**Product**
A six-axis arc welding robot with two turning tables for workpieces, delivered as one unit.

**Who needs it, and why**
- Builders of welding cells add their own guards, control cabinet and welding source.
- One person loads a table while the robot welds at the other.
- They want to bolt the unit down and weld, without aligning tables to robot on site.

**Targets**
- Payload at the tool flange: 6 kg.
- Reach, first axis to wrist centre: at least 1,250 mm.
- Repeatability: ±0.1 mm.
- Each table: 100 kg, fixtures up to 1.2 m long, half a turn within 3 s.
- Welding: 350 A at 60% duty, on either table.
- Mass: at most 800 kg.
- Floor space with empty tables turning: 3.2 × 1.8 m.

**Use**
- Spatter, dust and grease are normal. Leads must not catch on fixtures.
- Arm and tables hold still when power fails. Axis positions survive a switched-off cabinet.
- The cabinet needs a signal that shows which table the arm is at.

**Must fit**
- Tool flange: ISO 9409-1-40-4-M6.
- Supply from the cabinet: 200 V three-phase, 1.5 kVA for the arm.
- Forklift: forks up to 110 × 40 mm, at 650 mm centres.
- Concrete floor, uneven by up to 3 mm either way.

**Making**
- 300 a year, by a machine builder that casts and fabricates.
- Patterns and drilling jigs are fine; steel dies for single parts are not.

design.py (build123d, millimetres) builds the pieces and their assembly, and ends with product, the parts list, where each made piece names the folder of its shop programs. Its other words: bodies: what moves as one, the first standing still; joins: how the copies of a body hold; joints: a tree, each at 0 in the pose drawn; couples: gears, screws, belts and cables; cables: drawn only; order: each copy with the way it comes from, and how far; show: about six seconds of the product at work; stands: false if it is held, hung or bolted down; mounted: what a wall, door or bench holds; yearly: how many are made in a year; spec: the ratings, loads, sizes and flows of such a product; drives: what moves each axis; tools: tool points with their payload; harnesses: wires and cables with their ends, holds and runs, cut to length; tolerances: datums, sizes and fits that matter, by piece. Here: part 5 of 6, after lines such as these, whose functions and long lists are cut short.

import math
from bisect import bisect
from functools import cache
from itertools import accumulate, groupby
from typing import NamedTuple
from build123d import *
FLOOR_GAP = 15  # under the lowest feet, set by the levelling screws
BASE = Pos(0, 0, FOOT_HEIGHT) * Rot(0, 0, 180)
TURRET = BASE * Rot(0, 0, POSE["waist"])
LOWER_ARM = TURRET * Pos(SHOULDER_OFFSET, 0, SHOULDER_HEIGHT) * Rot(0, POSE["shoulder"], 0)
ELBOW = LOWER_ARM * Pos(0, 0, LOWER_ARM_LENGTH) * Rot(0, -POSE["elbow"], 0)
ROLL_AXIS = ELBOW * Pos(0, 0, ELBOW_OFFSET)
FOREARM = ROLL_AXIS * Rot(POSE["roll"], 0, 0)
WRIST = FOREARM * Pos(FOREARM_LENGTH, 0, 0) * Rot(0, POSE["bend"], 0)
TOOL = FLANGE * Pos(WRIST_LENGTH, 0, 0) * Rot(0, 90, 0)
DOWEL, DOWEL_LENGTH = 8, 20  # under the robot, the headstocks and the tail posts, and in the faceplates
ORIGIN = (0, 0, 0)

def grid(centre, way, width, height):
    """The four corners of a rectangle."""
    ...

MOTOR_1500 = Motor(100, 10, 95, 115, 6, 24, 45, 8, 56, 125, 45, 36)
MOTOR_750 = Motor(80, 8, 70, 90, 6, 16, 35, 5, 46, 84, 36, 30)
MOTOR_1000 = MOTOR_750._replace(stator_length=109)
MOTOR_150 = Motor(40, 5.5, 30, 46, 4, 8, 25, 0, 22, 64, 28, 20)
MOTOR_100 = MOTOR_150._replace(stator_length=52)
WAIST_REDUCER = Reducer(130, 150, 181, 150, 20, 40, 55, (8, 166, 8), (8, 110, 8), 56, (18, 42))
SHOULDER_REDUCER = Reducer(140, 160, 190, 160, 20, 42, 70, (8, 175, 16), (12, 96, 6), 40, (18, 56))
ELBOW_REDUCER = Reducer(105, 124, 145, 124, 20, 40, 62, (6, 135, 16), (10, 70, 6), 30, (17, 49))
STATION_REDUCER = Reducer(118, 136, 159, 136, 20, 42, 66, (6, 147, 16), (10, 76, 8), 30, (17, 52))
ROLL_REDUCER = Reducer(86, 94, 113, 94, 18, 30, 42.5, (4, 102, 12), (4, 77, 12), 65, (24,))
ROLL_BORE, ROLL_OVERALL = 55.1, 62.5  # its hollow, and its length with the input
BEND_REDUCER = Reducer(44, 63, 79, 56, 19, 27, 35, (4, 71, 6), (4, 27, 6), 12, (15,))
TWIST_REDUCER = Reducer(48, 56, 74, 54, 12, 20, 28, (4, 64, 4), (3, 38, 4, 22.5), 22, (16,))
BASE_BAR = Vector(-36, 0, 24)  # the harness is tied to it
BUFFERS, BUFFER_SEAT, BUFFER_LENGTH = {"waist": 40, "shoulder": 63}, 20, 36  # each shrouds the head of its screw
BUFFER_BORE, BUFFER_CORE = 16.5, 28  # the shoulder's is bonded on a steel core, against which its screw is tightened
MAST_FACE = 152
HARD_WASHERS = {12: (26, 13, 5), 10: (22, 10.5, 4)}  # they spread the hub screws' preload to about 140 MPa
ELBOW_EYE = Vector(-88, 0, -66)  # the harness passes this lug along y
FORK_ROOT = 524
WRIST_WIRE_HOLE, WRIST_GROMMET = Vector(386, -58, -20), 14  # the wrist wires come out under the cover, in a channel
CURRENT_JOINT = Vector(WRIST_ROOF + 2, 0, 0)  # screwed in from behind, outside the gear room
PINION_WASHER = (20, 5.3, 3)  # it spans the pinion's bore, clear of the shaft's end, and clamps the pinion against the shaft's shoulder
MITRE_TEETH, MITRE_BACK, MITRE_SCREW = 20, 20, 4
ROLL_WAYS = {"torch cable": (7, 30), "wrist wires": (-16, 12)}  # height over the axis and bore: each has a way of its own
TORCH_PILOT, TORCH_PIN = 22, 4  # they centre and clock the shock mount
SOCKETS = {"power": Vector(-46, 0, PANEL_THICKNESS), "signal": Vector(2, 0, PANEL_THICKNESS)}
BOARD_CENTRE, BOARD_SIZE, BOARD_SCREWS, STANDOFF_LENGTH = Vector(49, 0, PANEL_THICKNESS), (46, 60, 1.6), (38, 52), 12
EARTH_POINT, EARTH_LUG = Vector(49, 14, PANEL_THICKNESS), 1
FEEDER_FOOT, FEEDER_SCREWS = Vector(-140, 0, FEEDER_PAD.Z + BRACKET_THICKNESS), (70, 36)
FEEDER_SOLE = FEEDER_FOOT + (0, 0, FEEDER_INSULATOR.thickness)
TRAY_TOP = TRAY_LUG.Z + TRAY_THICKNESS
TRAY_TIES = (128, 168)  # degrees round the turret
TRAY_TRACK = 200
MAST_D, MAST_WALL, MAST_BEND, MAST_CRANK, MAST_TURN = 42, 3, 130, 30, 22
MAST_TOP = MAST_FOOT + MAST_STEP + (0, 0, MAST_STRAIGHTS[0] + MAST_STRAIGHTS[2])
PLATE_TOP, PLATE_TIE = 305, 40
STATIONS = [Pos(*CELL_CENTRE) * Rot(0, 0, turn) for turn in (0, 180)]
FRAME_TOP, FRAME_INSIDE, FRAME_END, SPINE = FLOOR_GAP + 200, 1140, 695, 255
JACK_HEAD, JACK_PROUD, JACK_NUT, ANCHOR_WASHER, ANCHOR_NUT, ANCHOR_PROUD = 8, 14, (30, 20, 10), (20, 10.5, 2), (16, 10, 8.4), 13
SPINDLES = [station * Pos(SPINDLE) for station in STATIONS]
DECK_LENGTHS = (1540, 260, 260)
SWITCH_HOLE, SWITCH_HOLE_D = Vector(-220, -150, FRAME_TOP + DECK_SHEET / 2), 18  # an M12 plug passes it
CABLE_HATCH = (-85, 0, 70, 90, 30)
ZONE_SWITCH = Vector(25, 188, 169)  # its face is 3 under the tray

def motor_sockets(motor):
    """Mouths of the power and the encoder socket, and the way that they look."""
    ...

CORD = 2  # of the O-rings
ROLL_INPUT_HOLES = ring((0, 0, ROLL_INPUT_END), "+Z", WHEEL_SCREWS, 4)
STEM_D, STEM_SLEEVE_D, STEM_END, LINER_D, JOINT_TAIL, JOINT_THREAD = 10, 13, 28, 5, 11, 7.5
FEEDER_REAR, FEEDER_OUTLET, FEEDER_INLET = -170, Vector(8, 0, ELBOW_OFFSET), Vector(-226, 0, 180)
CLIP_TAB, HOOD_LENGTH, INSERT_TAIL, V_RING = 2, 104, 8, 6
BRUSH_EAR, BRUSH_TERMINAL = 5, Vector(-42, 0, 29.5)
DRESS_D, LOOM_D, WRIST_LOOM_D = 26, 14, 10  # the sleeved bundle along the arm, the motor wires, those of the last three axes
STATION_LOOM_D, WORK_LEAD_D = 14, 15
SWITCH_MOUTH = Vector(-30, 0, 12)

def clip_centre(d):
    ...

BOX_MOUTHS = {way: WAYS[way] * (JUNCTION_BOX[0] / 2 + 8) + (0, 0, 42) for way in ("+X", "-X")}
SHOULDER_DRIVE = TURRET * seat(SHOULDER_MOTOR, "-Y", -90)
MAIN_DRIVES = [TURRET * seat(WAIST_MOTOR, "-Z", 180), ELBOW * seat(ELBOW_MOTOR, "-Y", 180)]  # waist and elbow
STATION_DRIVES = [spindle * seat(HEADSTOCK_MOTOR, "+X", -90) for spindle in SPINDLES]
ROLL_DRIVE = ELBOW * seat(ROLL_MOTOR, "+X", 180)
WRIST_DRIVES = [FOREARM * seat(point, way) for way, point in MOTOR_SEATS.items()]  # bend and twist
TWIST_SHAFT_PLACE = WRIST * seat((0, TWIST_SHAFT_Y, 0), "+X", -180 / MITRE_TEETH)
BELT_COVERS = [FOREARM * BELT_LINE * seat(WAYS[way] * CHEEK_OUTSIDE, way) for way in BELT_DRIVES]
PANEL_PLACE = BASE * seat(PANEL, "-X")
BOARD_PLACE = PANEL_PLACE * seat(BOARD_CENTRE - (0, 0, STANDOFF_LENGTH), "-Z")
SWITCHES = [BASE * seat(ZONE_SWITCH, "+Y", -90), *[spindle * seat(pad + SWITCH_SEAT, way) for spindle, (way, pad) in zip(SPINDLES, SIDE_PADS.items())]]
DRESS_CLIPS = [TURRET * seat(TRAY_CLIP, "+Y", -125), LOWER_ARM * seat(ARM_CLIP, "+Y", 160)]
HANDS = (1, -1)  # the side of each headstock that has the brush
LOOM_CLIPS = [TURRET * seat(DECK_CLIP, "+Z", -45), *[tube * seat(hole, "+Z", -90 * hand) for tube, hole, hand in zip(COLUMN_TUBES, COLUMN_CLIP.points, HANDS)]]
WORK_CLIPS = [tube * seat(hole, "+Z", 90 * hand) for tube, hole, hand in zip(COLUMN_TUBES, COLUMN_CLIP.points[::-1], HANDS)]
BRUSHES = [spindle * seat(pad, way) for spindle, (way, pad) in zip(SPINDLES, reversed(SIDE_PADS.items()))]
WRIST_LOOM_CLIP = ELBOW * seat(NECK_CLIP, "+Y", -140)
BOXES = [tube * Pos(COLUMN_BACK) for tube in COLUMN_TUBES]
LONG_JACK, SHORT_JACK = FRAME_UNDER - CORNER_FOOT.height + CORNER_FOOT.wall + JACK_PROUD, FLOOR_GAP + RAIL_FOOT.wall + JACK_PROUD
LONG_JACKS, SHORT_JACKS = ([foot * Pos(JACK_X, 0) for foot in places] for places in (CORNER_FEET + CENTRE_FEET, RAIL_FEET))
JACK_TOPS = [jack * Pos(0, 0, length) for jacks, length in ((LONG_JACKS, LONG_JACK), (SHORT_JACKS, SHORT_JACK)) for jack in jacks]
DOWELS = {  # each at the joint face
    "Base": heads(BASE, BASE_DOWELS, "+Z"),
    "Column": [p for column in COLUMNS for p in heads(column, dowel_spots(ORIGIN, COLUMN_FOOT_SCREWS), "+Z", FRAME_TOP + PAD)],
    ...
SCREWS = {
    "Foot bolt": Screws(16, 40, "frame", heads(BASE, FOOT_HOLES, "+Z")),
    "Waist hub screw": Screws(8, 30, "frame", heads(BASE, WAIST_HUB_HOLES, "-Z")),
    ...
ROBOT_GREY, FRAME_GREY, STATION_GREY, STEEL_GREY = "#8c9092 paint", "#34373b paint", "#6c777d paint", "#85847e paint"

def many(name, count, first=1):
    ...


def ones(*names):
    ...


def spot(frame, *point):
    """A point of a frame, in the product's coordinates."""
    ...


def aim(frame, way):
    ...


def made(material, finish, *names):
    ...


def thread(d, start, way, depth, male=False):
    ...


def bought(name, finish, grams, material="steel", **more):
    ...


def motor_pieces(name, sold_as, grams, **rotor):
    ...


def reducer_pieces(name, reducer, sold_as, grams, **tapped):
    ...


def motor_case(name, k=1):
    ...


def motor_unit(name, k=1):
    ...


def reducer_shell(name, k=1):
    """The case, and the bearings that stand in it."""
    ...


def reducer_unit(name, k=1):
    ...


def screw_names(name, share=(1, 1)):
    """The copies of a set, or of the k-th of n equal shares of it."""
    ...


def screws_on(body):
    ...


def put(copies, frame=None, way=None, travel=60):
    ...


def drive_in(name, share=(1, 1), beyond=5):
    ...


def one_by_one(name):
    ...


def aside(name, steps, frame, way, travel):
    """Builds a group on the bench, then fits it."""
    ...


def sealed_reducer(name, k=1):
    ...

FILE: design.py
FLOOR, LEVELLED = Pos(ORIGIN), Pos(0, 0, FLOOR_GAP)
TORCH = "MIG robot torch 350 A, 48 degree neck, with shock mount, collision switch and insulated stem"
FEEDER = "MIG feeder unit, four rolls, 24 V 100 W motor with encoder, gas valve"
HAN = "Han 10B connector set, 250 V 10 A: bulkhead housing with levers, 42-pole inserts, hood"
BRUSH = "spring-loaded copper-graphite welding return brush 400 A, 25 x 40, in an insulated holder"
PILLOW_BLOCK = "pillow block bearing UCP208"
CORED_BUFFER = f"polyurethane buffer {BUFFERS['shoulder']} x {BUFFER_LENGTH}, bonded on a C45 steel core {BUFFER_CORE} x {BUFFER_SEAT}, counterbored for M16"
PIECES = {
    **made("ductile iron", ROBOT_GREY, "Base"),
    **made("cast iron", ROBOT_GREY, "Turret"),
    **made("aluminium A356", ROBOT_GREY, "Lower arm", "Elbow housing", "Roll gear case", "Forearm", "Wrist body", "Belt cover"),
    **made("mild steel S235", ROBOT_GREY, "Shoulder cover", "Elbow cover", "Connector plate"),
    **made("mild steel S235", "blackened steel", "Wrist lid"),
    **made("case-hardening steel 16MnCr5", "steel", "Waist gear", "Waist pinion", "Twist gear", "Twist pinion"),
    **made("steel C45", "blackened steel", "Tool flange", "Pivot sleeve", "Shaft sleeve", "Twist shaft", "Mitre shaft"),
    **made("aluminium 6061-T6", "aluminium", "Pulley", "Roll motor pulley", "Roll input pulley"),
    **made("copper", "copper", "Brush track"),
    **made("stainless steel 304", "steel", "Block shim"),
    **made("acetal (POM)", "black plastic", "Waist cable tube", "Roll cable tube"),
    **made("phenolic laminate", "#221c18 plastic", "Insulator", "Feeder insulator", "Hub insulator", "Block insulator"),
    **made("mild steel S235", "zinc steel", "Motor plate", "Roll motor plate"),
    **made("mild steel S235", "#1c1d1f paint", "Feeder bracket"),
    **made("mild steel S235", "#4a4f54 paint", "Cable tray", "Mast plate", "Mast"),
    **made("FR4", "green", "Battery board"),
    **made("mild steel S235", FRAME_GREY, "Long tube", "End rail", "Tail rail", "Tie tube", "Cross tube", "Fork pocket", "Corner foot", "Centre foot", "Rail foot", "Tread plate",
           "Pedestal sole", "Pedestal side", "Pedestal end", "Pedestal plate", "Switch post"),
    **made("mild steel S235", STEEL_GREY, "Rail pad", "Tail pad", "Deck plate", "End deck", "Head plate", "Tail plate", "End gusset", "Drop tube", "Drop upright", "Head shelf",
           "Tail shelf", "Shelf gusset", "Corner gusset", "Flat tube", "Flat upright", "Short head shelf", "Short tail shelf", "Locator"),
    **made("mild steel S235", STATION_GREY, "Column foot", "Column", "Column cap", "Post foot", "Tail post", "Post cap"),
    **made("cast iron", STATION_GREY, "Headstock housing"),
    **made("mild steel S235", "zinc steel", "Faceplate"),
    **made("mild steel S235", "steel", "Tail shaft"),
    **motor_pieces("Shoulder", "AC servo motor 1500 W 200 V 4.8 N m, 24 V brake 7.8 N m, safety-rated absolute encoder SIL 2", (3800, 1400, 1100, 300)),
    **motor_pieces("Main", "AC servo motor 750 W 200 V 2.4 N m, 24 V brake 2.4 N m, safety-rated absolute encoder SIL 2", (1900, 700, 700, 200),
                   threads=[thread(5, (0, 0, MOTOR_750.shaft_length), "-Z", 14)]),
    **motor_pieces("Station", "AC servo motor 1000 W 200 V 3.2 N m, 24 V brake 3.2 N m, absolute encoder", (2300, 850, 700, 200)),
    **motor_pieces("Roll", "AC servo motor 150 W 200 V 0.48 N m, 24 V brake 0.48 N m, absolute encoder", (420, 150, 190, 40)),
    **motor_pieces("Wrist", "AC servo motor 100 W 200 V 0.32 N m, 24 V brake 0.32 N m, absolute encoder", (340, 120, 190, 40)),
    **reducer_pieces("Waist", WAIST_REDUCER, "hollow cycloidal reducer RV-27C, 36.57:1, sealed, with angular contact main bearings", (3400, 4200, 700, 115)),
    **reducer_pieces("Shoulder", SHOULDER_REDUCER, "cycloidal reducer RV-40E, 153:1, sealed, with angular contact main bearings", (3450, 5000, 600, 125)),
    **reducer_pieces("Elbow", ELBOW_REDUCER, "cycloidal reducer RV-20E, 141:1, sealed, with angular contact main bearings", (1800, 2400, 300, 95)),
    **reducer_pieces("Station", STATION_REDUCER, "cycloidal reducer RV-42N, 164.07:1, sealed, with angular contact main bearings", (2300, 3450, 350, 100)),
    **reducer_pieces("Roll", ROLL_REDUCER, f"large-bore hollow strain wave reducer size 32, 50:1, Harmonic Drive FBS-32-50-2UH, hollow {ROLL_BORE}, sealed, with crossed roller bearing",
                     (750, 750, 630, 70), input=[thread(3, p, "+Z", 7) for p in ROLL_INPUT_HOLES]),
    **reducer_pieces("Bend", BEND_REDUCER, "strain wave reducer size 17, 80:1, sealed, with crossed roller bearing", (350, 240, 50, 40)),
    **reducer_pieces("Twist", TWIST_REDUCER, "hollow strain wave reducer size 14, 50:1, sealed, with crossed roller bearing", (270, 220, 70, 40)),
    **{f"{name} O-ring": bought(f"O-ring {reducer.back - 4} x {CORD}, NBR", "black rubber", 2, "rubber NBR")
       for name, reducer in (("Waist", WAIST_REDUCER), ("Shoulder", SHOULDER_REDUCER), ("Elbow", ELBOW_REDUCER), ("Station", STATION_REDUCER), ("Roll", ROLL_REDUCER))},
    "Pinion washer": bought("hardened washer {1} x {0} x {2}, 45 HRC".format(*PINION_WASHER), "blackened steel", 7),
    **{f"{name} washer": {"bought": f"ISO7089 M{d}"} for name, d in (("Insulator", 6), ("Feeder", 6), ("Anchor", 10), ("Block", 12))},
    **{f"{name} washer": bought("hardened washer {1} x {0} x {2}, 45 HRC".format(*HARD_WASHERS[d]), "blackened steel", grams)
       for name, d, grams in (("Shoulder hub", 12, 16), ("Elbow hub", 10, 9), ("Faceplate", 10, 9))},
    **{f"{name} bush": bought(f"flanged insulating bush for M{d}, glass laminate", "#221c18 plastic", grams, "phenolic laminate") for name, d, grams in (("Feeder", 6, 1), ("Faceplate", 10, 3), ("Block", 12, 5))},
    **{f"{name} dowel": {"bought": f"ISO2338 {DOWEL}x{DOWEL_LENGTH}"} for name in DOWELS},
    **{f"{name} levelling screw": bought(f"hollow levelling screw M20 x 1.5, {length} long", "zinc steel", grams, threads=[thread(20, (0, 0, JACK_HEAD), "+Z", length - JACK_HEAD, True)])
       for name, length, grams in (("Long", LONG_JACK, 120), ("Short", SHORT_JACK, 85))},
    "Lock nut": {"bought": "ISO4035 M20x1.5"},
    # The 90 or so of each anchor that is bonded in the concrete is neither drawn nor weighed
    **{f"{name} anchor": bought(f"bonded anchor rod M10 x {whole}", "zinc steel", grams, threads=[thread(10, ORIGIN, "+Z", jack + ANCHOR_PROUD, True)])
       for name, jack, whole, grams in (("Long", LONG_JACK, 160, 40), ("Short", SHORT_JACK, 140, 28))},
    "Anchor nut": {"bought": "ISO4032 M10"},
    "Home dog": bought("low head cap screw DIN 7984 M8 x 10, thread lock", "blackened steel", 8, threads=[thread(8, ORIGIN, "-Z", 10, True)]),
    "Junction box": bought("sensor junction box IP67, two M12 sockets", "#9a9fa3 paint", 160, "aluminium"),
    "Mitre shim": bought("shim ring 8 x 10, 0.3 to 0.7 thick", "steel", 0.1),
    "Torch pin": {"bought": f"ISO2338 {TORCH_PIN}x10"},
    "Case dowel": {"bought": "ISO2338 5x14"},
    "Tool pin": {"bought": "ISO2338 6x12"},
    "Mitre gear": bought("mitre gear, module 1, 20 teeth, hardened, bore 8", "steel", 14, threads=[thread(4, (8, 0, MITRE_SCREW), "-X", 4.5)]),
    # These ball bearings have a rubber seal on each side (2RS), and so shut the mitre room
    **{f"Shaft bearing {side} ring": {"bought": "BEARING 688"} for side in ("inner", "outer")},
    **{f"Pivot bearing {side} ring": {"bought": "BEARING 6805"} for side in ("inner", "outer")},
    "Sealing cap": bought("rubber-covered end cap 35 x 7, NBR", "black rubber", 9, "rubber NBR"),  # a steel cup under 0.8 of rubber, drawn solid
    "Waist V-ring": bought("V-ring seal V-32A, NBR", "black rubber", 3, "rubber NBR"),
    "Twist lip seal": bought("shaft seal 20 x 26 x 4, FKM", "black rubber", 2, "rubber FKM"),
    "Brush holder": bought(BRUSH, "#221c18 plastic", 300, "phenolic laminate"),
    "Brush": bought(BRUSH, "copper", 220, "copper"),
    "Work lead clip": bought(f"cushioned cable clip {WORK_LEAD_D}", "zinc steel", 16),
    "Pulley set screw": {"bought": "ISO4026 M4x8 thread lock"},
    "Gear set screw": {"bought": "ISO4026 M4x4 thread lock"},
    "Ring set screw": {"bought": "ISO4026 M8x8 thread lock"},
    "Sleeve set screw": {"bought": "ISO4026 M6x10 thread lock"},
    "Roll belt": bought("toothed belt HTD 360-5M-9", "black rubber", 13, "rubber CR"),
    "Bend belt": bought("toothed belt HTD 630-5M-9", "black rubber", 22, "rubber CR"),
    "Twist belt": bought("toothed belt HTD 510-5M-9", "black rubber", 18, "rubber CR"),
    "Shock mount": bought(TORCH, "#8f8468 paint", 450, "aluminium"),
    "Torch stem": bought(TORCH, "copper", 55, "copper"),
    "Stem sleeve": bought(TORCH, "white plastic", 11, "PTFE"),
    "Torch braid": bought(TORCH, "copper", 25, "copper"),
    "Torch body": bought(TORCH, "#86806c paint", 600, "brass"),

    "Torch neck": bought(TORCH, "#5b5850 paint", 170, "copper"),
    "Gas nozzle": bought(TORCH, "#6e5a4c paint", 70, "copper"),
    "Contact tip": bought(TORCH, "copper", 30, "copper"),
    "Current joint": bought("insulated rotary current joint 350 A with floating contact and two signal tracks, M20 x 1.5", "brass", 40, "brass", threads=[thread(20, ORIGIN, "+Z", JOINT_THREAD, True)]),
    "Feeder gearbox": bought(FEEDER, "#1c1d1f paint", 3000, "aluminium", threads=[thread(6, p, "+Z", 12) for p in grid(FEEDER_SOLE, "+Z", *FEEDER_SCREWS)]),
    "Feeder roll housing": bought(FEEDER, "#41474e plastic", 1200, "PA6-GF30"),
    "Feeder motor": bought(FEEDER, "#c3cad2 paint", 800),
    "Bulkhead housing": bought(HAN, "#9a9fa3 paint", 90, "aluminium"),
    "Contact insert": bought(HAN, "#b9b9b0 plastic", 60, "PC"),
    "Plug hood": bought(HAN, "#9a9fa3 paint", 240, "aluminium"),
    "Standoff": {"bought": f"STANDOFF M3x{STANDOFF_LENGTH}"},
    "Proximity switch": bought("inductive proximity switch 24 V, flush, 5 mm range, M12 plug", "#c9c6bd plastic", 60, "PBT-GF30"),
    "Waist buffer": bought(f"polyurethane buffer {BUFFERS['waist']} x {BUFFER_LENGTH}, counterbored for M16", "#7c2a22 rubber", 40, "TPU"),
    "Shoulder buffer": bought(CORED_BUFFER, "#7c2a22 rubber", 110, "TPU"),
    "Shoulder buffer core": bought(CORED_BUFFER, "steel", 63),
    "Dress clip": bought(f"cushioned cable clip {DRESS_D}", "zinc steel", 22),
    "Loom clip": bought(f"cushioned cable clip {LOOM_D}", "zinc steel", 14),
    "Column clip": bought(f"cushioned cable clip {STATION_LOOM_D}", "zinc steel", 14),
    "Forearm grommet": bought(f"split cable grommet {WRIST_GROMMET}", "black rubber", 2, "rubber NBR"),
    "Neck clip": bought(f"cushioned cable clip {WRIST_LOOM_D}", "zinc steel", 9),
    "Grommet": bought("split cable grommet 38", "black rubber", 14, "rubber NBR"),
    "Deck grommet": bought("split cable grommet 18", "black rubber", 3, "rubber NBR"),
    "Mast cap": bought("ribbed plug for 42 x 3 tube", "black rubber", 10, "rubber NBR"),
    "Grease nipple": bought("grease nipple DIN 71412 A M6", "zinc steel", 3, threads=[thread(6, ORIGIN, "-Z", 6, True)]),
    "Eye bolt": bought("eye bolt DIN 580 M8", "blackened steel", 60, threads=[thread(8, ORIGIN, "-Z", 13, True)]),
    "Pillow block": bought(PILLOW_BLOCK, "#4d6672 paint", 1400, "cast iron"),
    "Pillow block ring": bought(PILLOW_BLOCK, "steel", 600, threads=[thread(8, (28, 0, 27), "-Z", 7)]),
    **{name: {"bought": f"ISO4762 M{kind.d}x{kind.length} 12.9" + " thread lock" * ((kind.body != "frame" or "buffer" in name) and "plug" not in name)} for name, kind in SCREWS.items()},
}


def share_of(name, k, count):
    """The copies of a piece on station k, which has count of them."""
    return many(name, count, (k - 1) * count + 1)


def beam_ends(k):
    return [*[f"{name}-{k}" for name in ("Faceplate", "Hub insulator", "Brush track", "Home dog", "Head plate", "Tail plate", "Tail shaft", "Pillow block ring", "Ring set screw", "Station reducer hub")],
            f"Sealing cap-{k + 1}", *share_of("Faceplate bush", k, 8), *share_of("Faceplate washer", k, 8), *share_of("Beam dowel", k, 2),
            *[copy for name in ("Faceplate screw", "Track screw", "Beam screw") for copy in screw_names(name, (k, 2))]]


TORCH_PARTS = ones("Shock mount", "Torch stem", "Stem sleeve", "Torch braid", "Torch body", "Torch neck", "Gas nozzle", "Contact tip")
FEEDER_PARTS = ones("Feeder gearbox", "Feeder roll housing", "Feeder motor")
BUFFER_PARTS = ones("Shoulder buffer", "Shoulder buffer core")
BODIES = {
    "frame": ["Base-1"],
    "turret": [*ones("Turret", "Waist O-ring", "Shoulder O-ring", "Waist cable tube", "Waist V-ring", "Cable tray", "Mast plate", "Mast", "Mast cap", "Dress clip", "Loom clip"), *reducer_shell("Waist"),
               *reducer_shell("Shoulder"), *motor_case("Main"), *motor_case("Shoulder"), *BUFFER_PARTS, *many("Grease nipple", 2), *screws_on("turret")],
    "lower arm": [*ones("Lower arm", "Shoulder cover", "Elbow cover", "Shoulder reducer hub", "Elbow reducer hub"), "Dress clip-2", *many("Grease nipple", 2, 5),
                  *many("Shoulder hub washer", 6), *many("Elbow hub washer", 6), *screws_on("lower arm")],
    "elbow": [*ones("Elbow housing", "Roll gear case", "Elbow O-ring", "Roll reducer hub", "Roll cable tube", "Roll belt", "Roll motor plate", "Feeder bracket", "Feeder insulator", "Grommet", "Eye bolt", "Neck clip"), *FEEDER_PARTS,
              *reducer_shell("Elbow"), *motor_case("Main", 2), *motor_case("Roll"), *many("Case dowel", 2), "Grease nipple-3", "Sealing cap-4", *many("Feeder bush", 4), *many("Feeder washer", 4), *screws_on("elbow")],
    "forearm": [*ones("Forearm", "Forearm grommet", "Roll O-ring", "Pivot sleeve", "Pivot bearing inner ring", "Bend belt", "Twist belt"), *many("Belt cover", 2), *many("Motor plate", 2),
                *reducer_shell("Roll"), *reducer_shell("Bend"), *motor_case("Wrist"), *motor_case("Wrist", 2), *many("Shaft bearing outer ring", 2, 3), *screws_on("forearm")],
    "wrist": [*ones("Wrist body", "Bend reducer hub", "Pivot bearing outer ring", "Shaft sleeve", "Current joint", "Sealing cap", "Wrist lid"), *reducer_shell("Twist"),
              *ones("Twist lip seal", "Sleeve set screw"), "Grease nipple-4", *many("Shaft bearing outer ring", 2), *screws_on("wrist")],
    "flange": [*ones("Tool flange", "Twist reducer hub", "Insulator", "Tool pin", "Torch pin"), *many("Insulator washer", 4), *TORCH_PARTS, *screws_on("flange")],
    "waist input": ones("Waist reducer input", "Waist gear"),
    "waist rotor": ones("Main motor rotor", "Waist pinion", "Pinion washer", "Pinion screw"),
    "shoulder rotor": ones("Shoulder motor rotor", "Shoulder reducer input"),
    "elbow rotor": ["Main motor rotor-2", "Elbow reducer input-1"],
    "roll input": [*ones("Roll reducer input", "Roll input pulley"), *screws_on("roll input")],
    "roll rotor": ["Roll motor rotor-1", "Roll motor pulley-1", "Pulley set screw-5"],
    "bend input": ones("Bend reducer input", "Pulley", "Pulley set screw"),
    "bend rotor": ["Wrist motor rotor-1", "Pulley-3", "Pulley set screw-3"],
    "twist input": ones("Twist reducer input", "Twist gear"),
    "twist shaft": [*ones("Twist shaft", "Twist pinion", "Mitre gear", "Mitre shim"), *many("Gear set screw", 2), *many("Shaft bearing inner ring", 2)],
    "mitre shaft": ["Mitre shaft-1", "Mitre gear-2", "Mitre shim-2", "Gear set screw-3", "Pulley-2", "Pulley set screw-2", *many("Shaft bearing inner ring", 2, 3)],
    "twist rotor": ["Wrist motor rotor-2", "Pulley-4", "Pulley set screw-4"],
    "near beam": [*ones("Drop tube", "Head shelf", "Tail shelf"), *many("Drop upright", 2), *many("Shelf gusset", 2), *many("Corner gusset", 4), *many("Locator", 2),
                  *many("End gusset", 2), *many("Rest screw", 2), *screws_on("near beam"), *beam_ends(1)],
    "far beam": [*ones("Flat tube", "Short head shelf", "Short tail shelf"), *many("Flat upright", 2), *many("Locator", 3, 3), *many("Rest screw", 3, 3), *beam_ends(2)],
    "near rotor": ["Station motor rotor-1", "Station reducer input-1"],
    "far rotor": ["Station motor rotor-2", "Station reducer input-2"],
}

# MIG fillet welds
WELDS = [
    *[(f"{a}-{k}", f"{b}-{k}") for k in (1, 2) for a, b in (
        ("Long tube", "End rail"), ("Tail rail", "Long tube"), ("Tie tube", "Tail rail"), ("Rail foot", "Tail rail"), ("Tail pad", "Tail rail"), ("Tail pad", "Tie tube"),
        ("Corner foot", "End rail"), ("Rail pad", "End rail"), ("Tread plate", "Long tube"), ("Column", "Column foot"), ("Column cap", "Column"),
        ("Tail post", "Post foot"), ("Post cap", "Tail post"), ("End gusset", "Drop upright"), ("Shelf gusset", "Drop upright"))],
    *[(f"{name}-{k + skip}", f"End rail-{3 - k}") for k in (1, 2) for name, skip in (("Long tube", 0), ("Tie tube", 0), ("End deck", 0), ("Corner foot", 2), ("Rail pad", 2))],
    *[(copy, tube) for tube in many("Long tube", 2) for copy in (*many("Fork pocket", 2), *many("Cross tube", 2), "Deck plate-1")],
    *[(f"Centre foot-{k}", f"Long tube-{2 - k % 2}") for k in range(1, 5)],
    *[(tube, "Deck plate-1") for tube in many("Cross tube", 2)],
    *[(wall, plate) for wall in (*many("Pedestal side", 2), *many("Pedestal end", 2)) for plate in ones("Pedestal sole", "Pedestal plate")],
    *[(end, side) for end in many("Pedestal end", 2) for side in many("Pedestal side", 2)],
    *[ones(*pair) for pair in (("Pedestal sole", "Deck plate"), ("Switch post", "Pedestal plate"), ("Mast", "Cable tray"), ("Mast", "Mast plate"), ("Mast plate", "Cable tray"))],
    *[(copy, "Drop tube-1") for copy in (*many("Drop upright", 2), *many("Corner gusset", 4))],
    *[(f"Corner gusset-{k}", f"Drop upright-{(k + 1) // 2}") for k in range(1, 5)],
    *[(f"{name}-{k}", shelf) for k, shelf in ((1, "Head shelf-1"), (2, "Tail shelf-1")) for name in ("Drop upright", "Shelf gusset", "End gusset", "Locator")],
    *[(copy, "Flat tube-1") for copy in (*many("Flat upright", 2), *many("Locator", 3, 3))],
    ("Head plate-1", "Head shelf-1"), ("Tail plate-1", "Tail shelf-1"), ("Flat upright-1", "Short head shelf-1"), ("Flat upright-2", "Short tail shelf-1"),
    ("Head plate-2", "Short head shelf-1"), ("Tail plate-2", "Short tail shelf-1"),
]
# Dowels and tool pin (m6) and the clinch standoffs are drawn at nominal size; the V-ring is stretched on, and split grommets drawn whole
# The wrist shafts are ground to nominal size: their inner rings are a push fit with retaining compound, between the gears' hubs
PRESS_FITS = [
    *[ones(*pair) for pair in (("Waist cable tube", "Turret"), ("Waist V-ring", "Waist cable tube"), ("Grommet", "Elbow housing"), ("Forearm grommet", "Forearm"), ("Twist lip seal", "Wrist body"),
                               ("Waist gear", "Waist reducer input"), ("Twist gear", "Twist reducer input"), ("Tool pin", "Tool flange"), ("Torch pin", "Insulator"),
                               ("Pivot bearing inner ring", "Pivot sleeve"), ("Mast cap", "Mast"), ("Deck grommet", "Deck plate"))],
    *[(copy, "Pedestal plate-1") for copy in many("Base dowel", 2)],
    *[(copy, f"{holder}-{k}") for k in (1, 2) for name, holder in (("Column", "Rail pad"), ("Post", "Tail pad"), ("Headstock", "Column cap"), ("Beam", "Faceplate")) for copy in share_of(f"{name} dowel", k, 2)],
    *zip(many("Tail shaft", 2), many("Tail plate", 2)),
    *[(f"Shaft bearing {side} ring-{k}", seats[k > 2]) for k in range(1, 5) for side, seats in (("inner", ones("Twist shaft", "Mitre shaft")), ("outer", ones("Shaft sleeve", "Pivot sleeve")))],
    *zip(many("Sealing cap", 4), ["Wrist body-1", *many("Faceplate", 2), "Roll gear case-1"]),
    *[(copy, "Elbow housing-1") for copy in many("Case dowel", 2)],
    *[(copy, "Connector plate-1") for copy in many("Standoff", 4)],
]
ANCHORS = [*many("Long anchor", len(LONG_JACKS)), *many("Short anchor", len(SHORT_JACKS))]
JACKS = [*many("Long levelling screw", len(LONG_JACKS)), *many("Short levelling screw", len(SHORT_JACKS))]


def shaft_bearing(k):
    return [f"Shaft bearing inner ring-{k}", f"Shaft bearing outer ring-{k}"]


def frame_steps():
    steps = [put(many("Fork pocket", 2)), put(many("Long tube", 2), FLOOR, "+Z"), put(many("Cross tube", 2), FLOOR, "+Z", 130), put(many("Centre foot", 4), FLOOR, "-Z")]
    for k, station in enumerate(STATIONS, 1):
        steps += [put(f"End rail-{k}", station, "-X"), put(f"Tail rail-{k}", station, "-Y"), put(f"Rail foot-{k}", station, "-Y", 150)]
    steps += [put([f"Corner foot-{k}", f"Corner foot-{k + 2}"], station, "-Y", 150) for k, station in enumerate(STATIONS, 1)]
    layers = (("Tie tube", 2), ("Rail pad", 4), ("Tail pad", 2), ("Deck plate", 1), ("Tread plate", 2), ("End deck", 2), ("Pedestal sole", 1), ("Pedestal end", 2))
    return [*steps, *[put(many(name, count), FLOOR, "+Z", 200) for name, count in layers], put("Pedestal side-1", FLOOR, "-Y"), put("Pedestal side-2", FLOOR, "+Y"),
            put("Pedestal plate-1", FLOOR, "+Z"), put("Switch post-1", BASE, "+Y")]


def anchor_steps():
    """The frame is lowered over the anchors and levelled; then the nuts go in through the feet's open ends."""
    def through_mouth(name, lift):
        return [{"put": many(name, len(JACK_TOPS))[k::2], "path": [[0, 0, lift], [70 * v for v in aim(station, "-Y")]]} for k, station in enumerate(STATIONS)]

    return [put(JACKS, FLOOR, "-Z"), *through_mouth("Lock nut", JACK_PROUD + 1),
            put(ANCHORS, FLOOR, "-Z", 80), *through_mouth("Anchor washer", 14), *through_mouth("Anchor nut", 12)]


def beam_steps(k):
    spindle = SPINDLES[k - 1]
    if k == 1:
        steps = [put("Drop tube-1"), put(many("Drop upright", 2), FLOOR, "+Z"), put(many("Shelf gusset", 2), FLOOR, "+Z", 220), put(ones("Head shelf", "Tail shelf"), FLOOR, "+Z"),
                 put(["Corner gusset-1", "Corner gusset-4"], spindle, "-Y"), put(many("Corner gusset", 2, 2), spindle, "+Y"), put(many("Locator", 2), FLOOR, "-Z"),
                 put("End gusset-1", spindle, "-X"), put("End gusset-2", spindle, "+X")]
    else:
        steps = [put("Flat tube-1"), put(many("Flat upright", 2), FLOOR, "+Z"), put(many("Locator", 3, 3), FLOOR, "+Z"), put(ones("Short head shelf", "Short tail shelf"), FLOOR, "+Z")]
    return [*steps, put(f"Head plate-{k}", spindle, "-X"), put(f"Tail plate-{k}", spindle, "+X"), put(f"Tail shaft-{k}", spindle, "+X")]


def station_steps(k):
    spindle, share = SPINDLES[k - 1], (k, 2)
    return [
        put([*share_of("Column dowel", k, 2), *share_of("Post dowel", k, 2)], FLOOR, "+Z"),
        *aside(f"headstock {k}", [
            put(f"Column foot-{k}"), put(f"Column-{k}", FLOOR, "+Z"), put(f"Column cap-{k}", FLOOR, "+Z"),
            put(share_of("Headstock dowel", k, 2), FLOOR, "+Z"), put(f"Headstock housing-{k}", FLOOR, "+Z"), put(f"Eye bolt-{k + 1}", FLOOR, "+Z"), drive_in("Headstock foot screw", share)], FLOOR, "+Z", 100),
        drive_in("Column screw", share),
        *aside(f"headstock reducer {k}", sealed_reducer("Station", k), spindle, "+X", 110), drive_in("Headstock case screw", share), drive_in("Headstock vent plug", share),
        put(motor_unit("Station", k), spindle, "-X", 90), drive_in("Headstock motor screw", share), put(f"Hub insulator-{k}", spindle, "+X"),
        *aside(f"faceplate {k}", [put(f"Faceplate-{k}"), put(f"Brush track-{k}", spindle, "-X"), drive_in("Track screw", share), put(f"Home dog-{k}", spindle, "-X"),
                                  put(share_of("Beam dowel", k, 2), spindle, "+X")], spindle, "+X", 60),
        put(share_of("Faceplate bush", k, 8), spindle, "+X"), put(share_of("Faceplate washer", k, 8), spindle, "+X"),
        drive_in("Faceplate screw", share), put(f"Sealing cap-{k + 1}", spindle, "+X"), put(f"Grease nipple-{k + 6}", spindle, "-X"),
        put(f"Junction box-{k}", spindle, "-X"), drive_in("Junction box screw", share),
        put([f"Brush holder-{k}", f"Brush-{k}"], BRUSHES[k - 1], "+Z"), drive_in("Brush screw", share), put(f"Work lead clip-{k}", spindle, "-X"),
        put(f"Proximity switch-{k + 1}", SWITCHES[k], "+Z"), drive_in("Switch screw", (k + 1, 3)), put(f"Column clip-{k}", spindle, "-X"), drive_in("Column clip screw", share),
        *aside(f"tailstock {k}", [put(f"Post foot-{k}"), put(f"Tail post-{k}", FLOOR, "+Z"), put(f"Post cap-{k}", FLOOR, "+Z")], FLOOR, "+Z", 100), drive_in("Post screw", share),
        put(f"Block shim-{k}", FLOOR, "+Z"), put(f"Block insulator-{k}", FLOOR, "+Z"),
        *aside(f"beam {k}", beam_steps(k), spindle, "+X", 20), drive_in("Beam screw", share),
        put([f"Pillow block-{k}", f"Pillow block ring-{k}"], spindle, "+X", 130), put(share_of("Block bush", k, 2), FLOOR, "+Z"), put(share_of("Block washer", k, 2), FLOOR, "+Z"),
        drive_in("Pillow block screw", share), put(f"Ring set screw-{k}", FLOOR, "+Z", 12),
    ]


def wrist_motor_steps(k):
    drive, share = WRIST_DRIVES[k - 1], (k, 2)
    return [*aside(f"wrist motor {k}", [put(motor_unit("Wrist", k)), put(f"Motor plate-{k}", drive, "+Z"), drive_in("Wrist motor screw", share),
                                        put(f"Pulley-{k + 2}", drive, "+Z"), put(f"Pulley set screw-{k + 2}", drive, "+X", 15)], drive, "+Z", 130),
            drive_in("Motor plate screw", share)]


# Covers, the wrist lid, and the faces, plugs and through screws round each grease room get liquid gasket, which is not drawn
ORDER = [
    *frame_steps(), *anchor_steps(), put(many("Base dowel", 2), FLOOR, "+Z"),
    # waist
    {"group": "waist reducer", "steps": [*sealed_reducer("Waist"), put("Waist gear-1", FLOOR, "+Z")]},
    *aside("waist", [put("Turret-1"), put("Waist cable tube-1", FLOOR, "-Z", 130), put("Waist V-ring-1", FLOOR, "-Z", 100),
                     put("@waist reducer", FLOOR, "-Z", 110), drive_in("Waist case screw"),
                     *aside("base", [put("Base-1"), put("Waist buffer-1", FLOOR, "+Z"), drive_in("Waist buffer screw")], FLOOR, "-Z", 60),
                     drive_in("Waist hub screw", beyond=125)], FLOOR, "+Z", 200),
    drive_in("Foot bolt"),
    *aside("waist motor", [put(motor_unit("Main")), put("Waist pinion-1", FLOOR, "-Z"), put("Pinion washer-1", FLOOR, "-Z"), drive_in("Pinion screw")], FLOOR, "+Z", 60),
    drive_in("Waist motor screw"), put("Grease nipple-1", FLOOR, "+Z"), drive_in("Waist vent plug"),
    # shoulder
    *aside("shoulder reducer", sealed_reducer("Shoulder"), TURRET, "-Y", 130), drive_in("Shoulder case screw"),
    put(motor_unit("Shoulder"), TURRET, "+Y", 80), drive_in("Shoulder motor screw"), put("Grease nipple-2", TURRET, "+Y"),
    put(BUFFER_PARTS, TURRET, "-Y"), drive_in("Shoulder buffer screw"),
    put("Lower arm-1", TURRET, "-Y"), put(many("Shoulder hub washer", 6), TURRET, "-Y"), drive_in("Shoulder hub screw"),
    # elbow
    {"group": "elbow reducer", "steps": sealed_reducer("Elbow")},
    *aside("elbow", [put("Elbow housing-1"), put("@elbow reducer", ELBOW, "-Y", 90), drive_in("Elbow case screw"),
                     put("Roll cable tube-1", ELBOW, "+X"), drive_in("Cable tube screw", beyond=90), put(many("Case dowel", 2), ELBOW, "+X"),
                     put("Grease nipple-3", ELBOW, "+Y"), put(motor_unit("Main", 2), ELBOW, "+Y", 90), drive_in("Elbow motor screw"),
                     put("Eye bolt-1", ELBOW, "+Z")], ELBOW, "+Y", 60),
    put(many("Elbow hub washer", 6), LOWER_ARM, "-Y", 80), drive_in("Elbow hub screw"), put(many("Grease nipple", 2, 5), LOWER_ARM, "-Y"),
    # forearm and wrist
    {"group": "roll reducer", "steps": sealed_reducer("Roll")},
    *aside("forearm", [put("Forearm-1"), put("@roll reducer", FOREARM, "-X"), drive_in("Roll case screw"), put("Roll gear case-1", FOREARM, "-X", 80), drive_in("Roll hub screw"),
                       put("Roll input pulley-1", FOREARM, "-X"), drive_in("Roll pulley screw"), put("Roll belt-1", FOREARM, "-X")], ELBOW, "+X", 110),
    *one_by_one("Gear case screw"),
    *aside("roll motor", [put(motor_unit("Roll")), put("Roll motor plate-1", ELBOW, "+X"), drive_in("Roll motor screw"), put("Roll motor pulley-1", ELBOW, "+X"),
                          put("Pulley set screw-5", ROLL_DRIVE, "+X", 20)], ELBOW, "-X", 60), *one_by_one("Roll plate screw"), put("Sealing cap-4", ELBOW, "+X", 30),
    put("Wrist body-1", WRIST, "+X", 110), drive_in("Mitre room plug"), put(reducer_unit("Bend"), FOREARM, "+Y"), drive_in("Bend case screw"), drive_in("Bend hub screw"),
    put("Sealing cap-1", WRIST, "-Y", 70), put("Twist lip seal-1", WRIST, "+X"),
    *aside("twist shaft", [put("Shaft sleeve-1"), put(shaft_bearing(1), WRIST, "-X"), put(shaft_bearing(2), WRIST, "+X"), put("Twist shaft-1", WRIST, "+X", 110),
                           put("Mitre shim-1", WRIST, "-X"), put("Mitre gear-1", WRIST, "-X"), put("Twist pinion-1", WRIST, "+X"), put(many("Gear set screw", 2), TWIST_SHAFT_PLACE, "+X", 10)], WRIST, "+X", 140),
    put(["Sleeve set screw-1", "Grease nipple-4"], WRIST, "-Y"), drive_in("Wrist vent plug"), put("Wrist lid-1", WRIST, "+X"),
    *aside("twist reducer", [put(reducer_unit("Twist")), put("Twist gear-1", WRIST, "-X")], WRIST, "+X", 60), *one_by_one("Twist case screw"),
    *aside("tool flange", [put("Tool flange-1"), put("Tool pin-1", TOOL, "+Z")], TOOL, "+Z", 60), drive_in("Tool flange screw"), put("Current joint-1", WRIST, "-X", 140),
    {"group": "mitre shaft", "steps": [put("Mitre shaft-1"), put("Mitre gear-2", WRIST, "+Y"), put("Gear set screw-3", WRIST, "+X", 10), put("Mitre shim-2", WRIST, "-Y")]},
    *aside("pivot", [put("Pivot sleeve-1"), put(ones("Pivot bearing inner ring", "Pivot bearing outer ring"), WRIST, "+Y"), put(shaft_bearing(3), WRIST, "+Y"), put("@mitre shaft", WRIST, "+Y"),
                     put(shaft_bearing(4), WRIST, "-Y")], WRIST, "-Y", 60),
    drive_in("Pivot screw"), put("Pulley-1", WRIST, "+Y"), put("Pulley set screw-1", FOREARM, "+X", 15), put("Pulley-2", WRIST, "-Y"), put("Pulley set screw-2", WRIST, "+X", 15),
    *wrist_motor_steps(1), *wrist_motor_steps(2), {"put": ones("Bend belt", "Twist belt"), "in_place": "wound"},  # endless belts, slipped on and then tensioned
    # welding gear, harness and covers
    put("Feeder bracket-1", ELBOW, "-X", 120), drive_in("Bracket screw"), put("Feeder insulator-1", ELBOW, "+Z"), put(FEEDER_PARTS, ELBOW, "+Z"),
    put(many("Feeder bush", 4), ELBOW, "-Z"), put(many("Feeder washer", 4), ELBOW, "-Z"), drive_in("Feeder screw", beyond=45),
    *aside("mast", [put("Cable tray-1"), put("Mast plate-1", FLOOR, "+Z"), put("Mast-1", FLOOR, "+Z", 120)], TURRET, "-X", 300), drive_in("Mast screw"), drive_in("Tray screw"),
    put("Mast cap-1", FLOOR, "+Z"), put("Loom clip-1", FLOOR, "+Z"), drive_in("Deck clip screw"), *[put(f"Dress clip-{k}", clip, "+Z", 20) for k, clip in enumerate(DRESS_CLIPS, 1)],
    drive_in("Tray clip screw"), drive_in("Arm clip screw"),
    put("Neck clip-1", ELBOW, "+Y", 20), drive_in("Neck clip screw"), put("Forearm grommet-1", FOREARM, "-Y", 30), put("Grommet-1", ELBOW, "+Y", 30),
    *aside("connector plate", [put("Connector plate-1"), put(many("Standoff", 4), PANEL_PLACE, "+Z"), put("Battery board-1", BOARD_PLACE, "+Z"), drive_in("Board screw"),
                               *[put([f"{name}-{k}" for name in ("Bulkhead housing", "Contact insert", "Plug hood")], PANEL_PLACE, "+Z") for k in (1, 2)],
                               drive_in("Bulkhead screw", beyond=100)], PANEL_PLACE, "+Z", 60),
    drive_in("Connector plate screw", beyond=100), drive_in("Earth stud", beyond=100),
    put(ones("Shoulder cover", "Elbow cover"), LOWER_ARM, "-Y", 20), drive_in("Hub cover screw"),
    *[step for k, cover in enumerate(BELT_COVERS, 1) for step in (put(f"Belt cover-{k}", cover, "+Z", 30), drive_in("Belt cover screw", (k, 2)))],
    *aside("insulator", [put("Insulator-1"), put("Torch pin-1", TOOL, "+Z")], TOOL, "+Z", 60), put(many("Insulator washer", 4), TOOL, "+Z"), drive_in("Insulator screw", beyond=30),
    put(TORCH_PARTS, TOOL, "+Z", 100), *one_by_one("Torch screw"),
    put("Proximity switch-1", BASE, "+Y"), drive_in("Switch screw", (1, 3)), put("Deck grommet-1", FLOOR, "+Z", 20),
    *station_steps(1), *station_steps(2), *one_by_one("Fixture screw"), drive_in("Rest screw"),
]


# ---------------------------------------------------------------- wiring


def lie(frame, point, way, word="along"):
    return {"at": spot(frame, point), word: aim(frame, way)}


def socket(on, by, frame, point, out, **more):
    return {"on": on, "by": by, **lie(frame, point, out, "out"), **more}


def open_end(frame, point, out, body="frame"):
    return {"by": "open", "body": body, **lie(frame, point, out, "out")}


def via(frame, *points):
    return [spot(frame, point) for point in points]


def clipped(copy, place, d):
    return {"by": copy, **lie(place, clip_centre(d), "+Y")}


def covered(cover, *run):
    return {"via": list(run), "cover": cover}


def motor_ends(axis_name, name, k, motor, place, leaves=None):
    """The power and encoder plugs of a motor; those of the large motors are angled."""
    power, signal, out = motor_sockets(motor)
    plugs = {MOTOR_100: ("Micro-Fit 2x3", "Nano-Fit 2x4"), MOTOR_150: ("M12 power 6", "M8 8")}.get(motor, ("M17 6", "M12 8"))
    more = {"exit": aim(place, leaves)} if leaves else {"row": aim(place, "+X")}
    return {f"{axis_name} power": socket(f"{name} motor {'encoder' if motor == MOTOR_100 else 'brake'}-{k}", plugs[0], place, power, out, keyed="by the length of its branch", **more),
            f"{axis_name} encoder": socket(f"{name} motor encoder-{k}", plugs[1], place, signal, out, keyed="by the length of its branch", **more)}


PHASES = {"U": "red", "V": "white", "W": "black", "PE": "green-yellow"}
BRAKE_WIRES = {"BRAKE+": "yellow", "BRAKE-": "blue"}
ENCODER_WIRES = {"5V": "red", "0V": "black", "DATA+": "blue", "DATA-": "white"}
SCREEN = {"SCREEN": "clear"}  # the drain wire, on a pin of its own at both ends
CRASH_WIRES = {"CRASH+": "brown", "CRASH-": "violet"}  # the torch's collision switch
BATTERY_WIRES = {"BAT": "orange", "GND": "grey"}
FEEDER_WIRES = {"FEED+": ("red 1 mm2", 4.2), "FEED-": ("black 1 mm2", 4.2), "VALVE+": ("yellow", 0.3), "VALVE-": ("blue", 0.3), "ARC SENSE": ("violet", 0.01),
                "FEED 5V": ("brown", 0.1), "FEED 0V": ("white", 0.1), "FEED A": ("grey", 0.02), "FEED B": ("pink", 0.02)}  # motor, gas valve, arc voltage and encoder
MOTOR_WIRES = {"waist": ("AWG20", 4.4), "shoulder": ("AWG16", 9.3), "elbow": ("AWG20", 4.4), "roll": ("AWG22", 1.6), "bend": ("AWG24", 0.9), "twist": ("AWG24", 0.9)}


def axis_wires(k, name):
    size, amps = MOTOR_WIRES[name]
    power = [(net, f"{size} {colour} PTFE 600 V", amps * (net != "PE")) for net, colour in PHASES.items()] + [(net, f"AWG{22 if name == 'roll' else 24} {colour} PTFE", 0.5) for net, colour in BRAKE_WIRES.items()]
    return [*[[f"J{k + 1} {net}", f"power.{6 * k + pin}", f"{name} power.{pin}", *wire] for pin, (net, *wire) in enumerate(power, 1)],
            *[[net, f"battery.{2 * k + pin}", f"{name} encoder.{5 + pin}", f"AWG26 {colour} PTFE", 0.01] for pin, (net, colour) in enumerate(BATTERY_WIRES.items(), 1)]]


def encoder_cable(k, name):
    return {"kind": "4x0.14 screened twisted-pair PTFE robot cable", "d": 3, "from": "signal", "to": f"{name} encoder",
            "cores": [[f"J{k + 1} {net}", str(5 * k + pin), str(pin), colour, 0.15 * (net not in SCREEN)] for pin, (net, colour) in enumerate({**ENCODER_WIRES, **SCREEN}.items(), 1)]}


def crash_wires(start, end, first=1):
    return [[net, f"{start}.{first + k}", f"{end}.{k + 1}", f"AWG26 {colour} PTFE", 0.05] for k, (net, colour) in enumerate(CRASH_WIRES.items())]


WELDING_AMPS = 271  # the heating mean of 350 A at 60% duty


def welding_wires(start, end, count, mm2):
    """Conductors side by side, which bend tighter than one thick one."""
    return [["WELD", f"{start}.{pin}", f"{end}.{pin}", f"{mm2} mm2 black silicone", round(WELDING_AMPS / count, 1)] for pin in range(1, count + 1)]


CONDUIT, CONDUIT_D, MAST_TIES = "conduit 29", 38, (1360, 1080, 800)
ON_MAST = Vector(MAST_TOP.X, MAST_TOP.Y + (MAST_D + CONDUIT_D) / 2)
ARM_HARNESS = {
    "name": "Arm",
    "after": "Grommet-1",
    "ends": {
        **{name: socket(f"Bulkhead housing-{k}", "heavy-duty 42", PANEL_PLACE, point - (0, 0, INSERT_TAIL), "-Z", drawn=f"Contact insert-{k}", amps=10, keyed="coding pins", fitted_in_place=True)
           for k, (name, point) in enumerate(SOCKETS.items(), 1)},
        "battery": {"board": "Battery board-1", "ref": "J1"},
        **motor_ends("waist", "Main", 1, MOTOR_750, MAIN_DRIVES[0], "-Y"),
        **motor_ends("shoulder", "Shoulder", 1, MOTOR_1500, SHOULDER_DRIVE, "-Y"),
        **motor_ends("elbow", "Main", 2, MOTOR_750, MAIN_DRIVES[1], "+Y"),
        **motor_ends("roll", "Roll", 1, MOTOR_150, ROLL_DRIVE, "-Z"),
        **motor_ends("bend", "Wrist", 1, MOTOR_100, WRIST_DRIVES[0]),
        **motor_ends("twist", "Wrist", 2, MOTOR_100, WRIST_DRIVES[1]),
        "welder": open_end(TURRET, ON_MAST + (90, 0, 1600), (-0.5, 0, -0.87), "turret"),  # it goes on slack to the roof; this end turns with the mast
        "current": socket("Feeder gearbox-1", "fitting", ELBOW, (FEEDER_REAR, 18, 140), "-X"),
        "gas": socket("Feeder gearbox-1", "fitting", ELBOW, (FEEDER_REAR, -2, 132), "-X"),
        "feeder": socket("Feeder gearbox-1", "M17 9", ELBOW, (FEEDER_REAR, 20, 166), "-X"),
        "crash": socket("Feeder gearbox-1", "M8 3", ELBOW, (FEEDER_REAR, -4, 156), "-X"),
    },
    "holds": {
        "panel": lie(BASE, (-120, -50, 52), (0.8, -0.55, -0.2)),
        "base bar": {"tie": "Base-1", **lie(BASE, BASE_BAR + (0, -45, 12.5), "+Y")},
        "deck": clipped("Loom clip-1", LOOM_CLIPS[0], LOOM_D),
        "waist motor": lie(TURRET, (-105, 0, 315), (0.2, 0.8, 0.55)),
        "shoulder motor": {"tie": "Mast plate-1", **lie(TURRET, (PLATE_TIE, MAST_FACE + 5, PLATE_TOP + 3.5), "+X")},
        **{f"mast {k}": {"tie": "Mast-1", **lie(TURRET, ON_MAST + (0, 0, z), "-Z")} for k, z in enumerate(MAST_TIES, 1)},
        **{f"tray {k}": {"tie": "Cable tray-1", **lie(TURRET * Rot(0, 0, a), (TRAY_TRACK, 0, TRAY_TOP + CONDUIT_D / 2), "+Y")} for k, a in enumerate(TRAY_TIES, 1)},
        "junction": lie(TURRET, (-100, -178, 303), (0.78, -0.48, -0.4)),
        **{name: clipped(f"Dress clip-{k}", place, DRESS_D) for k, (name, place) in enumerate(zip(("turret", "lower arm"), DRESS_CLIPS), 1)},
        "elbow eye": {"by": "Grommet-1", **lie(ELBOW, ELBOW_EYE, "+Y")},
        "elbow motor": lie(ELBOW, (-86, 80, -62), (0, 0.95, 0.3)),
        "feeder rear": lie(ELBOW, (-272, 35, 70), "+Z"),
        "neck": clipped("Neck clip-1", WRIST_LOOM_CLIP, WRIST_LOOM_D),
        "forearm": {"by": "Forearm grommet-1", **lie(FOREARM, WRIST_WIRE_HOLE + (0, 3, 0), "-Y")},
    },
    "runs": [
        ["power", 105, "panel"], ["signal", 118, "panel"], ["battery", 130, "panel"], ["panel", 125, *via(BASE, (-68, -82, 40)), "base bar"],
        ["base bar", 400, *via(TURRET, (0, 0, 110), (0, 0, 245), (-16, -15, 278), (-42, -36, 258)), "deck"],
        covered("braid", "deck", 165, *via(TURRET, (-100, -85, 252), (-125, -55, 275)), "waist motor"),
        covered("braid", "waist motor", 95, "waist power"), covered("braid", "waist motor", 120, "waist encoder"),
        covered("braid", "waist motor", 280, *via(TURRET, (-112, 80, 318), (-70, 148, 315)), "shoulder motor"),
        covered("braid", "shoulder motor", 92, "shoulder power"), covered("braid", "shoulder motor", 115, "shoulder encoder"),
        covered("braid", "deck", 184, *via(TURRET, (-112, -95, 275), (-132, -140, 308)), "junction"),
        covered(CONDUIT, "welder", 262, "mast 1", 281, "mast 2", 281, "mast 3", 752, *via(TURRET, (-35, 295, 650), (30, 245, 440), (48, 234, 310), (-10, 232, 226)), "tray 1"),
        covered(CONDUIT, "tray 1", 140, "tray 2", 318, *via(TURRET, (-202, -30, 250), (-187, -72, 316), (-148, -125, 340)), "junction"),
        covered("sleeve", "junction", 91, "turret", 650, *via(TURRET, (70, -260, 420)), *via(LOWER_ARM, (-20, -290, 120), (-5, -198, 220), (-11, -135, 290)), "lower arm"),
        covered("sleeve", "lower arm", 625, *via(LOWER_ARM, (-110, -110, 420), (-200, -130, 420)), *via(ELBOW, (-170, -140, -80), (-95, -80, -66)), "elbow eye"),
        covered("braid", "elbow eye", 82, "elbow motor"), covered("braid", "elbow motor", 70, "elbow power"), covered("braid", "elbow motor", 105, "elbow encoder"),
        covered("sleeve", "elbow eye", 335, *via(ELBOW, (-125, 75, -70), (-215, 75, -40)), "feeder rear"),
        ["feeder rear", 134, "current"], ["feeder rear", 135, "gas"], ["feeder rear", 129, "feeder"], covered("sleeve", "feeder rear", 130, "crash"),
        covered("braid", "elbow eye", 215, *via(ELBOW, (-100, 48, -40), (-104, 54, 30)), "neck"),
        covered("sleeve", "neck", 90, "roll power"), covered("sleeve", "neck", 66, "roll encoder"),
        covered("braid", "neck", 515, *via(ELBOW, (0, 12, 118)), *via(ROLL_AXIS, (66, 0, ROLL_WAYS["wrist wires"][0]), (192, 0, ROLL_WAYS["wrist wires"][0])),
                *via(FOREARM, (345, -5, -24), WRIST_WIRE_HOLE + (-4, 26, 0)), "forearm"),
        *[["forearm", 88, *via(FOREARM, (405, -82, z)), f"bend {plug}"] for plug, z in (("power", -24), ("encoder", -16))],
        *[covered("braid", "forearm", 240, *via(FOREARM, (410, -84, -22), (436, -62, -24), (440, -46, -24), (454, -30, -22), (456, 34, -20), (474, 57, z)), f"twist {plug}")
          for plug, z in (("power", -10), ("encoder", -20))],
    ],
    "wires": [*[wire for k, name in enumerate(MOTOR_WIRES) for wire in axis_wires(k, name)], *welding_wires("welder", "current", 3, 25), *crash_wires("signal", "crash", 31)],
    "cables": [*[encoder_cable(k, name) for k, name in enumerate(MOTOR_WIRES)],
               {"kind": "black PU hose", "d": 6, "from": "welder", "to": "gas"},
               {"kind": "9x0.25 screened robot cable", "d": 8, "from": "welder", "to": "feeder",
                "cores": [[net, net, str(pin), *wire] for pin, (net, wire) in enumerate(FEEDER_WIRES.items(), 1)]}],
}
TORCH_HARNESS = {
    "name": "Torch",
    "after": "Grommet-1",
    "ends": {"feeder": socket("Feeder roll housing-1", "fitting", ELBOW, FEEDER_OUTLET, "+X", fitted_in_place=True),
             "torch": socket("Current joint-1", "fitting", WRIST, CURRENT_JOINT - (JOINT_TAIL, 0, 0), "-X")},
    "runs": [covered("sleeve", "feeder", 786, *via(ROLL_AXIS, (70, 0, 4), (190, 0, ROLL_WAYS["torch cable"][0])), *via(FOREARM, (420, 0, 18), (FORK_ROOT, 0, 20), (640, 0, 15)), "torch")],
    # its strands laid round hose and liner
    "wires": [*welding_wires("feeder", "torch", 4, 16), *[[net, f"feeder.{pin}", f"torch.{pin}", f"AWG24 {colour} PTFE", 0.05] for pin, (net, colour) in enumerate(CRASH_WIRES.items(), 5)]],
    "cables": [{"kind": kind, "d": 4, "from": "feeder", "to": "torch"} for kind in ("black PTFE hose for gas", "black PTFE hose as the wire's liner")],
}
HATCH = STATIONS[0] * Pos(sum(DECK_LENGTHS[:2]) / 2 + CABLE_HATCH[0], 0, FRAME_TOP)
SWITCH_CABLE = {"kind": "4x0.25 cable", "amps": 0.1}
# Two ready-made cables and the earth lead go in one sleeve from the base to the hatch, and on to the controller.
BASE_HARNESS = {
    "name": "Base leads",
    "ends": {**{name: socket(f"Bulkhead housing-{k}", "heavy-duty 42", PANEL_PLACE, point + (0, 0, HOOD_LENGTH), "+Z", drawn=f"Plug hood-{k}", amps=10, keyed="coding pins")
                for k, (name, point) in enumerate(SOCKETS.items(), 1)},
             "earth": socket("Earth stud-1", "ring M6", PANEL_PLACE, EARTH_POINT, "+Y", row=aim(PANEL_PLACE, "+Z")),
             "controller": open_end(HATCH, (8, 0, -5), (-0.75, 0, 0.66))},
    "holds": {"breakout": lie(LEVELLED, (465, 15, 505), (0.55, -0.05, -0.83))},
    "runs": [["power", 176, "breakout"], ["signal", 174, "breakout"], ["earth", 275, *via(LEVELLED, (250, -49, 530), (380, -20, 555)), "breakout"],
             covered("sleeve", "breakout", 465, *via(LEVELLED, (560, 0, 380), (665, -15, 290)), "controller")],
    "wires": [["PE", "controller.1", "earth.1", "6 mm2 green-yellow"]],
    "cables": [{"kind": kind, "d": d, "from": name, "to": "controller"} for name, kind, d in (("power", "36x1.5 cable", 22), ("signal", "32x0.25 screened twisted-pair cable", 14))],
}


def cores(*groups):
    wires = [(net, colour, amps * (net != "PE")) for colours, amps in groups for net, colour in colours.items()]
    return [[net, net, str(pin), *wire] for pin, (net, *wire) in enumerate(wires, 1)]

def station_harness(k):
    """Motor and encoder of a headstock, down the back of its column."""
    spindle, hand = SPINDLES[k - 1], HANDS[k - 1]
    return {"name": f"Station {k}",
            "ends": {**motor_ends("motor", "Station", k, MOTOR_1000, STATION_DRIVES[k - 1], "+X"), "controller": open_end(spindle, (-185, -50 * hand, -520), "+Z")},
            "holds": {"column": clipped(f"Column clip-{k}", LOOM_CLIPS[k], STATION_LOOM_D)},
            "runs": [["motor power", 180, "column"], ["motor encoder", 220, "column"], ["column", 292, "controller"]],
            "cables": [{"kind": "6x1 screened cable", "from": "controller", "to": "motor power", "cores": cores((PHASES, 6.4), (BRAKE_WIRES, 0.5))},
                       {"kind": "6x0.14 screened cable", "from": "controller", "to": "motor encoder", "cores": cores((ENCODER_WIRES, 0.15), (BATTERY_WIRES, 0.01))}]}


def home_leads(k):
    """From the home switch to the box on the column, and from there to the controller."""
    top, bottom = (socket(f"Junction box-{k}", "M12 4", BOXES[k - 1], mouth, way) for way, mouth in BOX_MOUTHS.items())
    return [{"name": f"Home switch {k}", "ends": {"switch": socket(f"Proximity switch-{k + 1}", "M12 4", SWITCHES[k], SWITCH_MOUTH, "-X"), "box": top},
             "runs": [["switch", 225, *via(SPINDLES[k - 1], (-165, -75 * HANDS[k - 1], -55)), "box"]], "cables": [{**SWITCH_CABLE, "from": "box", "to": "switch"}]},
            {"name": f"Home lead {k}", "ends": {"box": bottom, "controller": open_end(SPINDLES[k - 1], (-185, 0, -520), "+Z")},
             "runs": [["box", 210, "controller"]], "cables": [{**SWITCH_CABLE, "from": "controller", "to": "box"}]}]


def work_lead(k):
    """The welding current comes back through the beam's unpainted seats, the faceplate, its copper track and the brush, and goes on to the source."""
    spindle, hand = SPINDLES[k - 1], HANDS[k - 1]
    return {"name": f"Work lead {k}",
            "ends": {"brush": socket(f"Brush holder-{k}", "fitting", BRUSHES[k - 1], BRUSH_TERMINAL, "-X"), "welder": open_end(spindle, (-185, 50 * hand, -520), "+Z")},
            "holds": {"column": clipped(f"Work lead clip-{k}", WORK_CLIPS[k - 1], WORK_LEAD_D)},
            "runs": [["brush", 315, *via(spindle, (-160, 105 * hand, -70)), "column", 292, "welder"]],
            "wires": [["WORK", "brush.1", "welder.1", "95 mm2 black silicone", WELDING_AMPS]]}


ZONE_HARNESS = {
    "name": "Zone switch",
    "ends": {"switch": socket("Proximity switch-1", "M12 4", SWITCHES[0], SWITCH_MOUTH, "-X"), "controller": open_end(STATIONS[0], SWITCH_HOLE - (0, 0, 50), "+Z")},
    "holds": {"post": {"tie": "Switch post-1", **lie(BASE, (ZONE_SWITCH.X, ZONE_SWITCH.Y + 3, 20), "-Z")},
              "deck": {"by": "Deck grommet-1", **lie(STATIONS[0], SWITCH_HOLE, "-Z")}},
    "runs": [["switch", 79, "post", 455, *via(LEVELLED, (-60, -195, 400), (-215, -190, 310)), "deck", 50, "controller"]],
    "cables": [{**SWITCH_CABLE, "from": "controller", "to": "switch"}],
}
HARNESSES = [ARM_HARNESS, TORCH_HARNESS, BASE_HARNESS, station_harness(1), station_harness(2), *home_leads(1), *home_leads(2), work_lead(1), work_lead(2), ZONE_HARNESS]

# The welding wire comes in a Bowden liner, which hangs from the mast in a wide loop.
WIRE_LINER = {"d": 12, "finish": "black rubber", "through": [
    *[["turret", spot(TURRET, point), aim(TURRET, way)] for point, way in (
        (ON_MAST + (122, -30, 1600), (-0.5, 0, -0.87)), (ON_MAST + (28, -35, 1360), "-Z"), ((48, 310, 850), (0.1, 0, -1)), ((-130, 350, 445), (-1, -0.1, 0)))],
    ["elbow", spot(ELBOW, (-345, 40, 60)), aim(ELBOW, (0.1, -0.25, 1))], ["elbow", spot(ELBOW, FEEDER_INLET + (-8, 0, 14)), aim(ELBOW, "+X")]]}

product = {
    "name": "Six-axis arc welding robot arm with two positioners",
    "yearly": 300,
    "pieces": PIECES,
    "bodies": BODIES,
    "joins": [*[[*pair, "weld"] for pair in WELDS], *[[*pair, "press"] for pair in PRESS_FITS]],
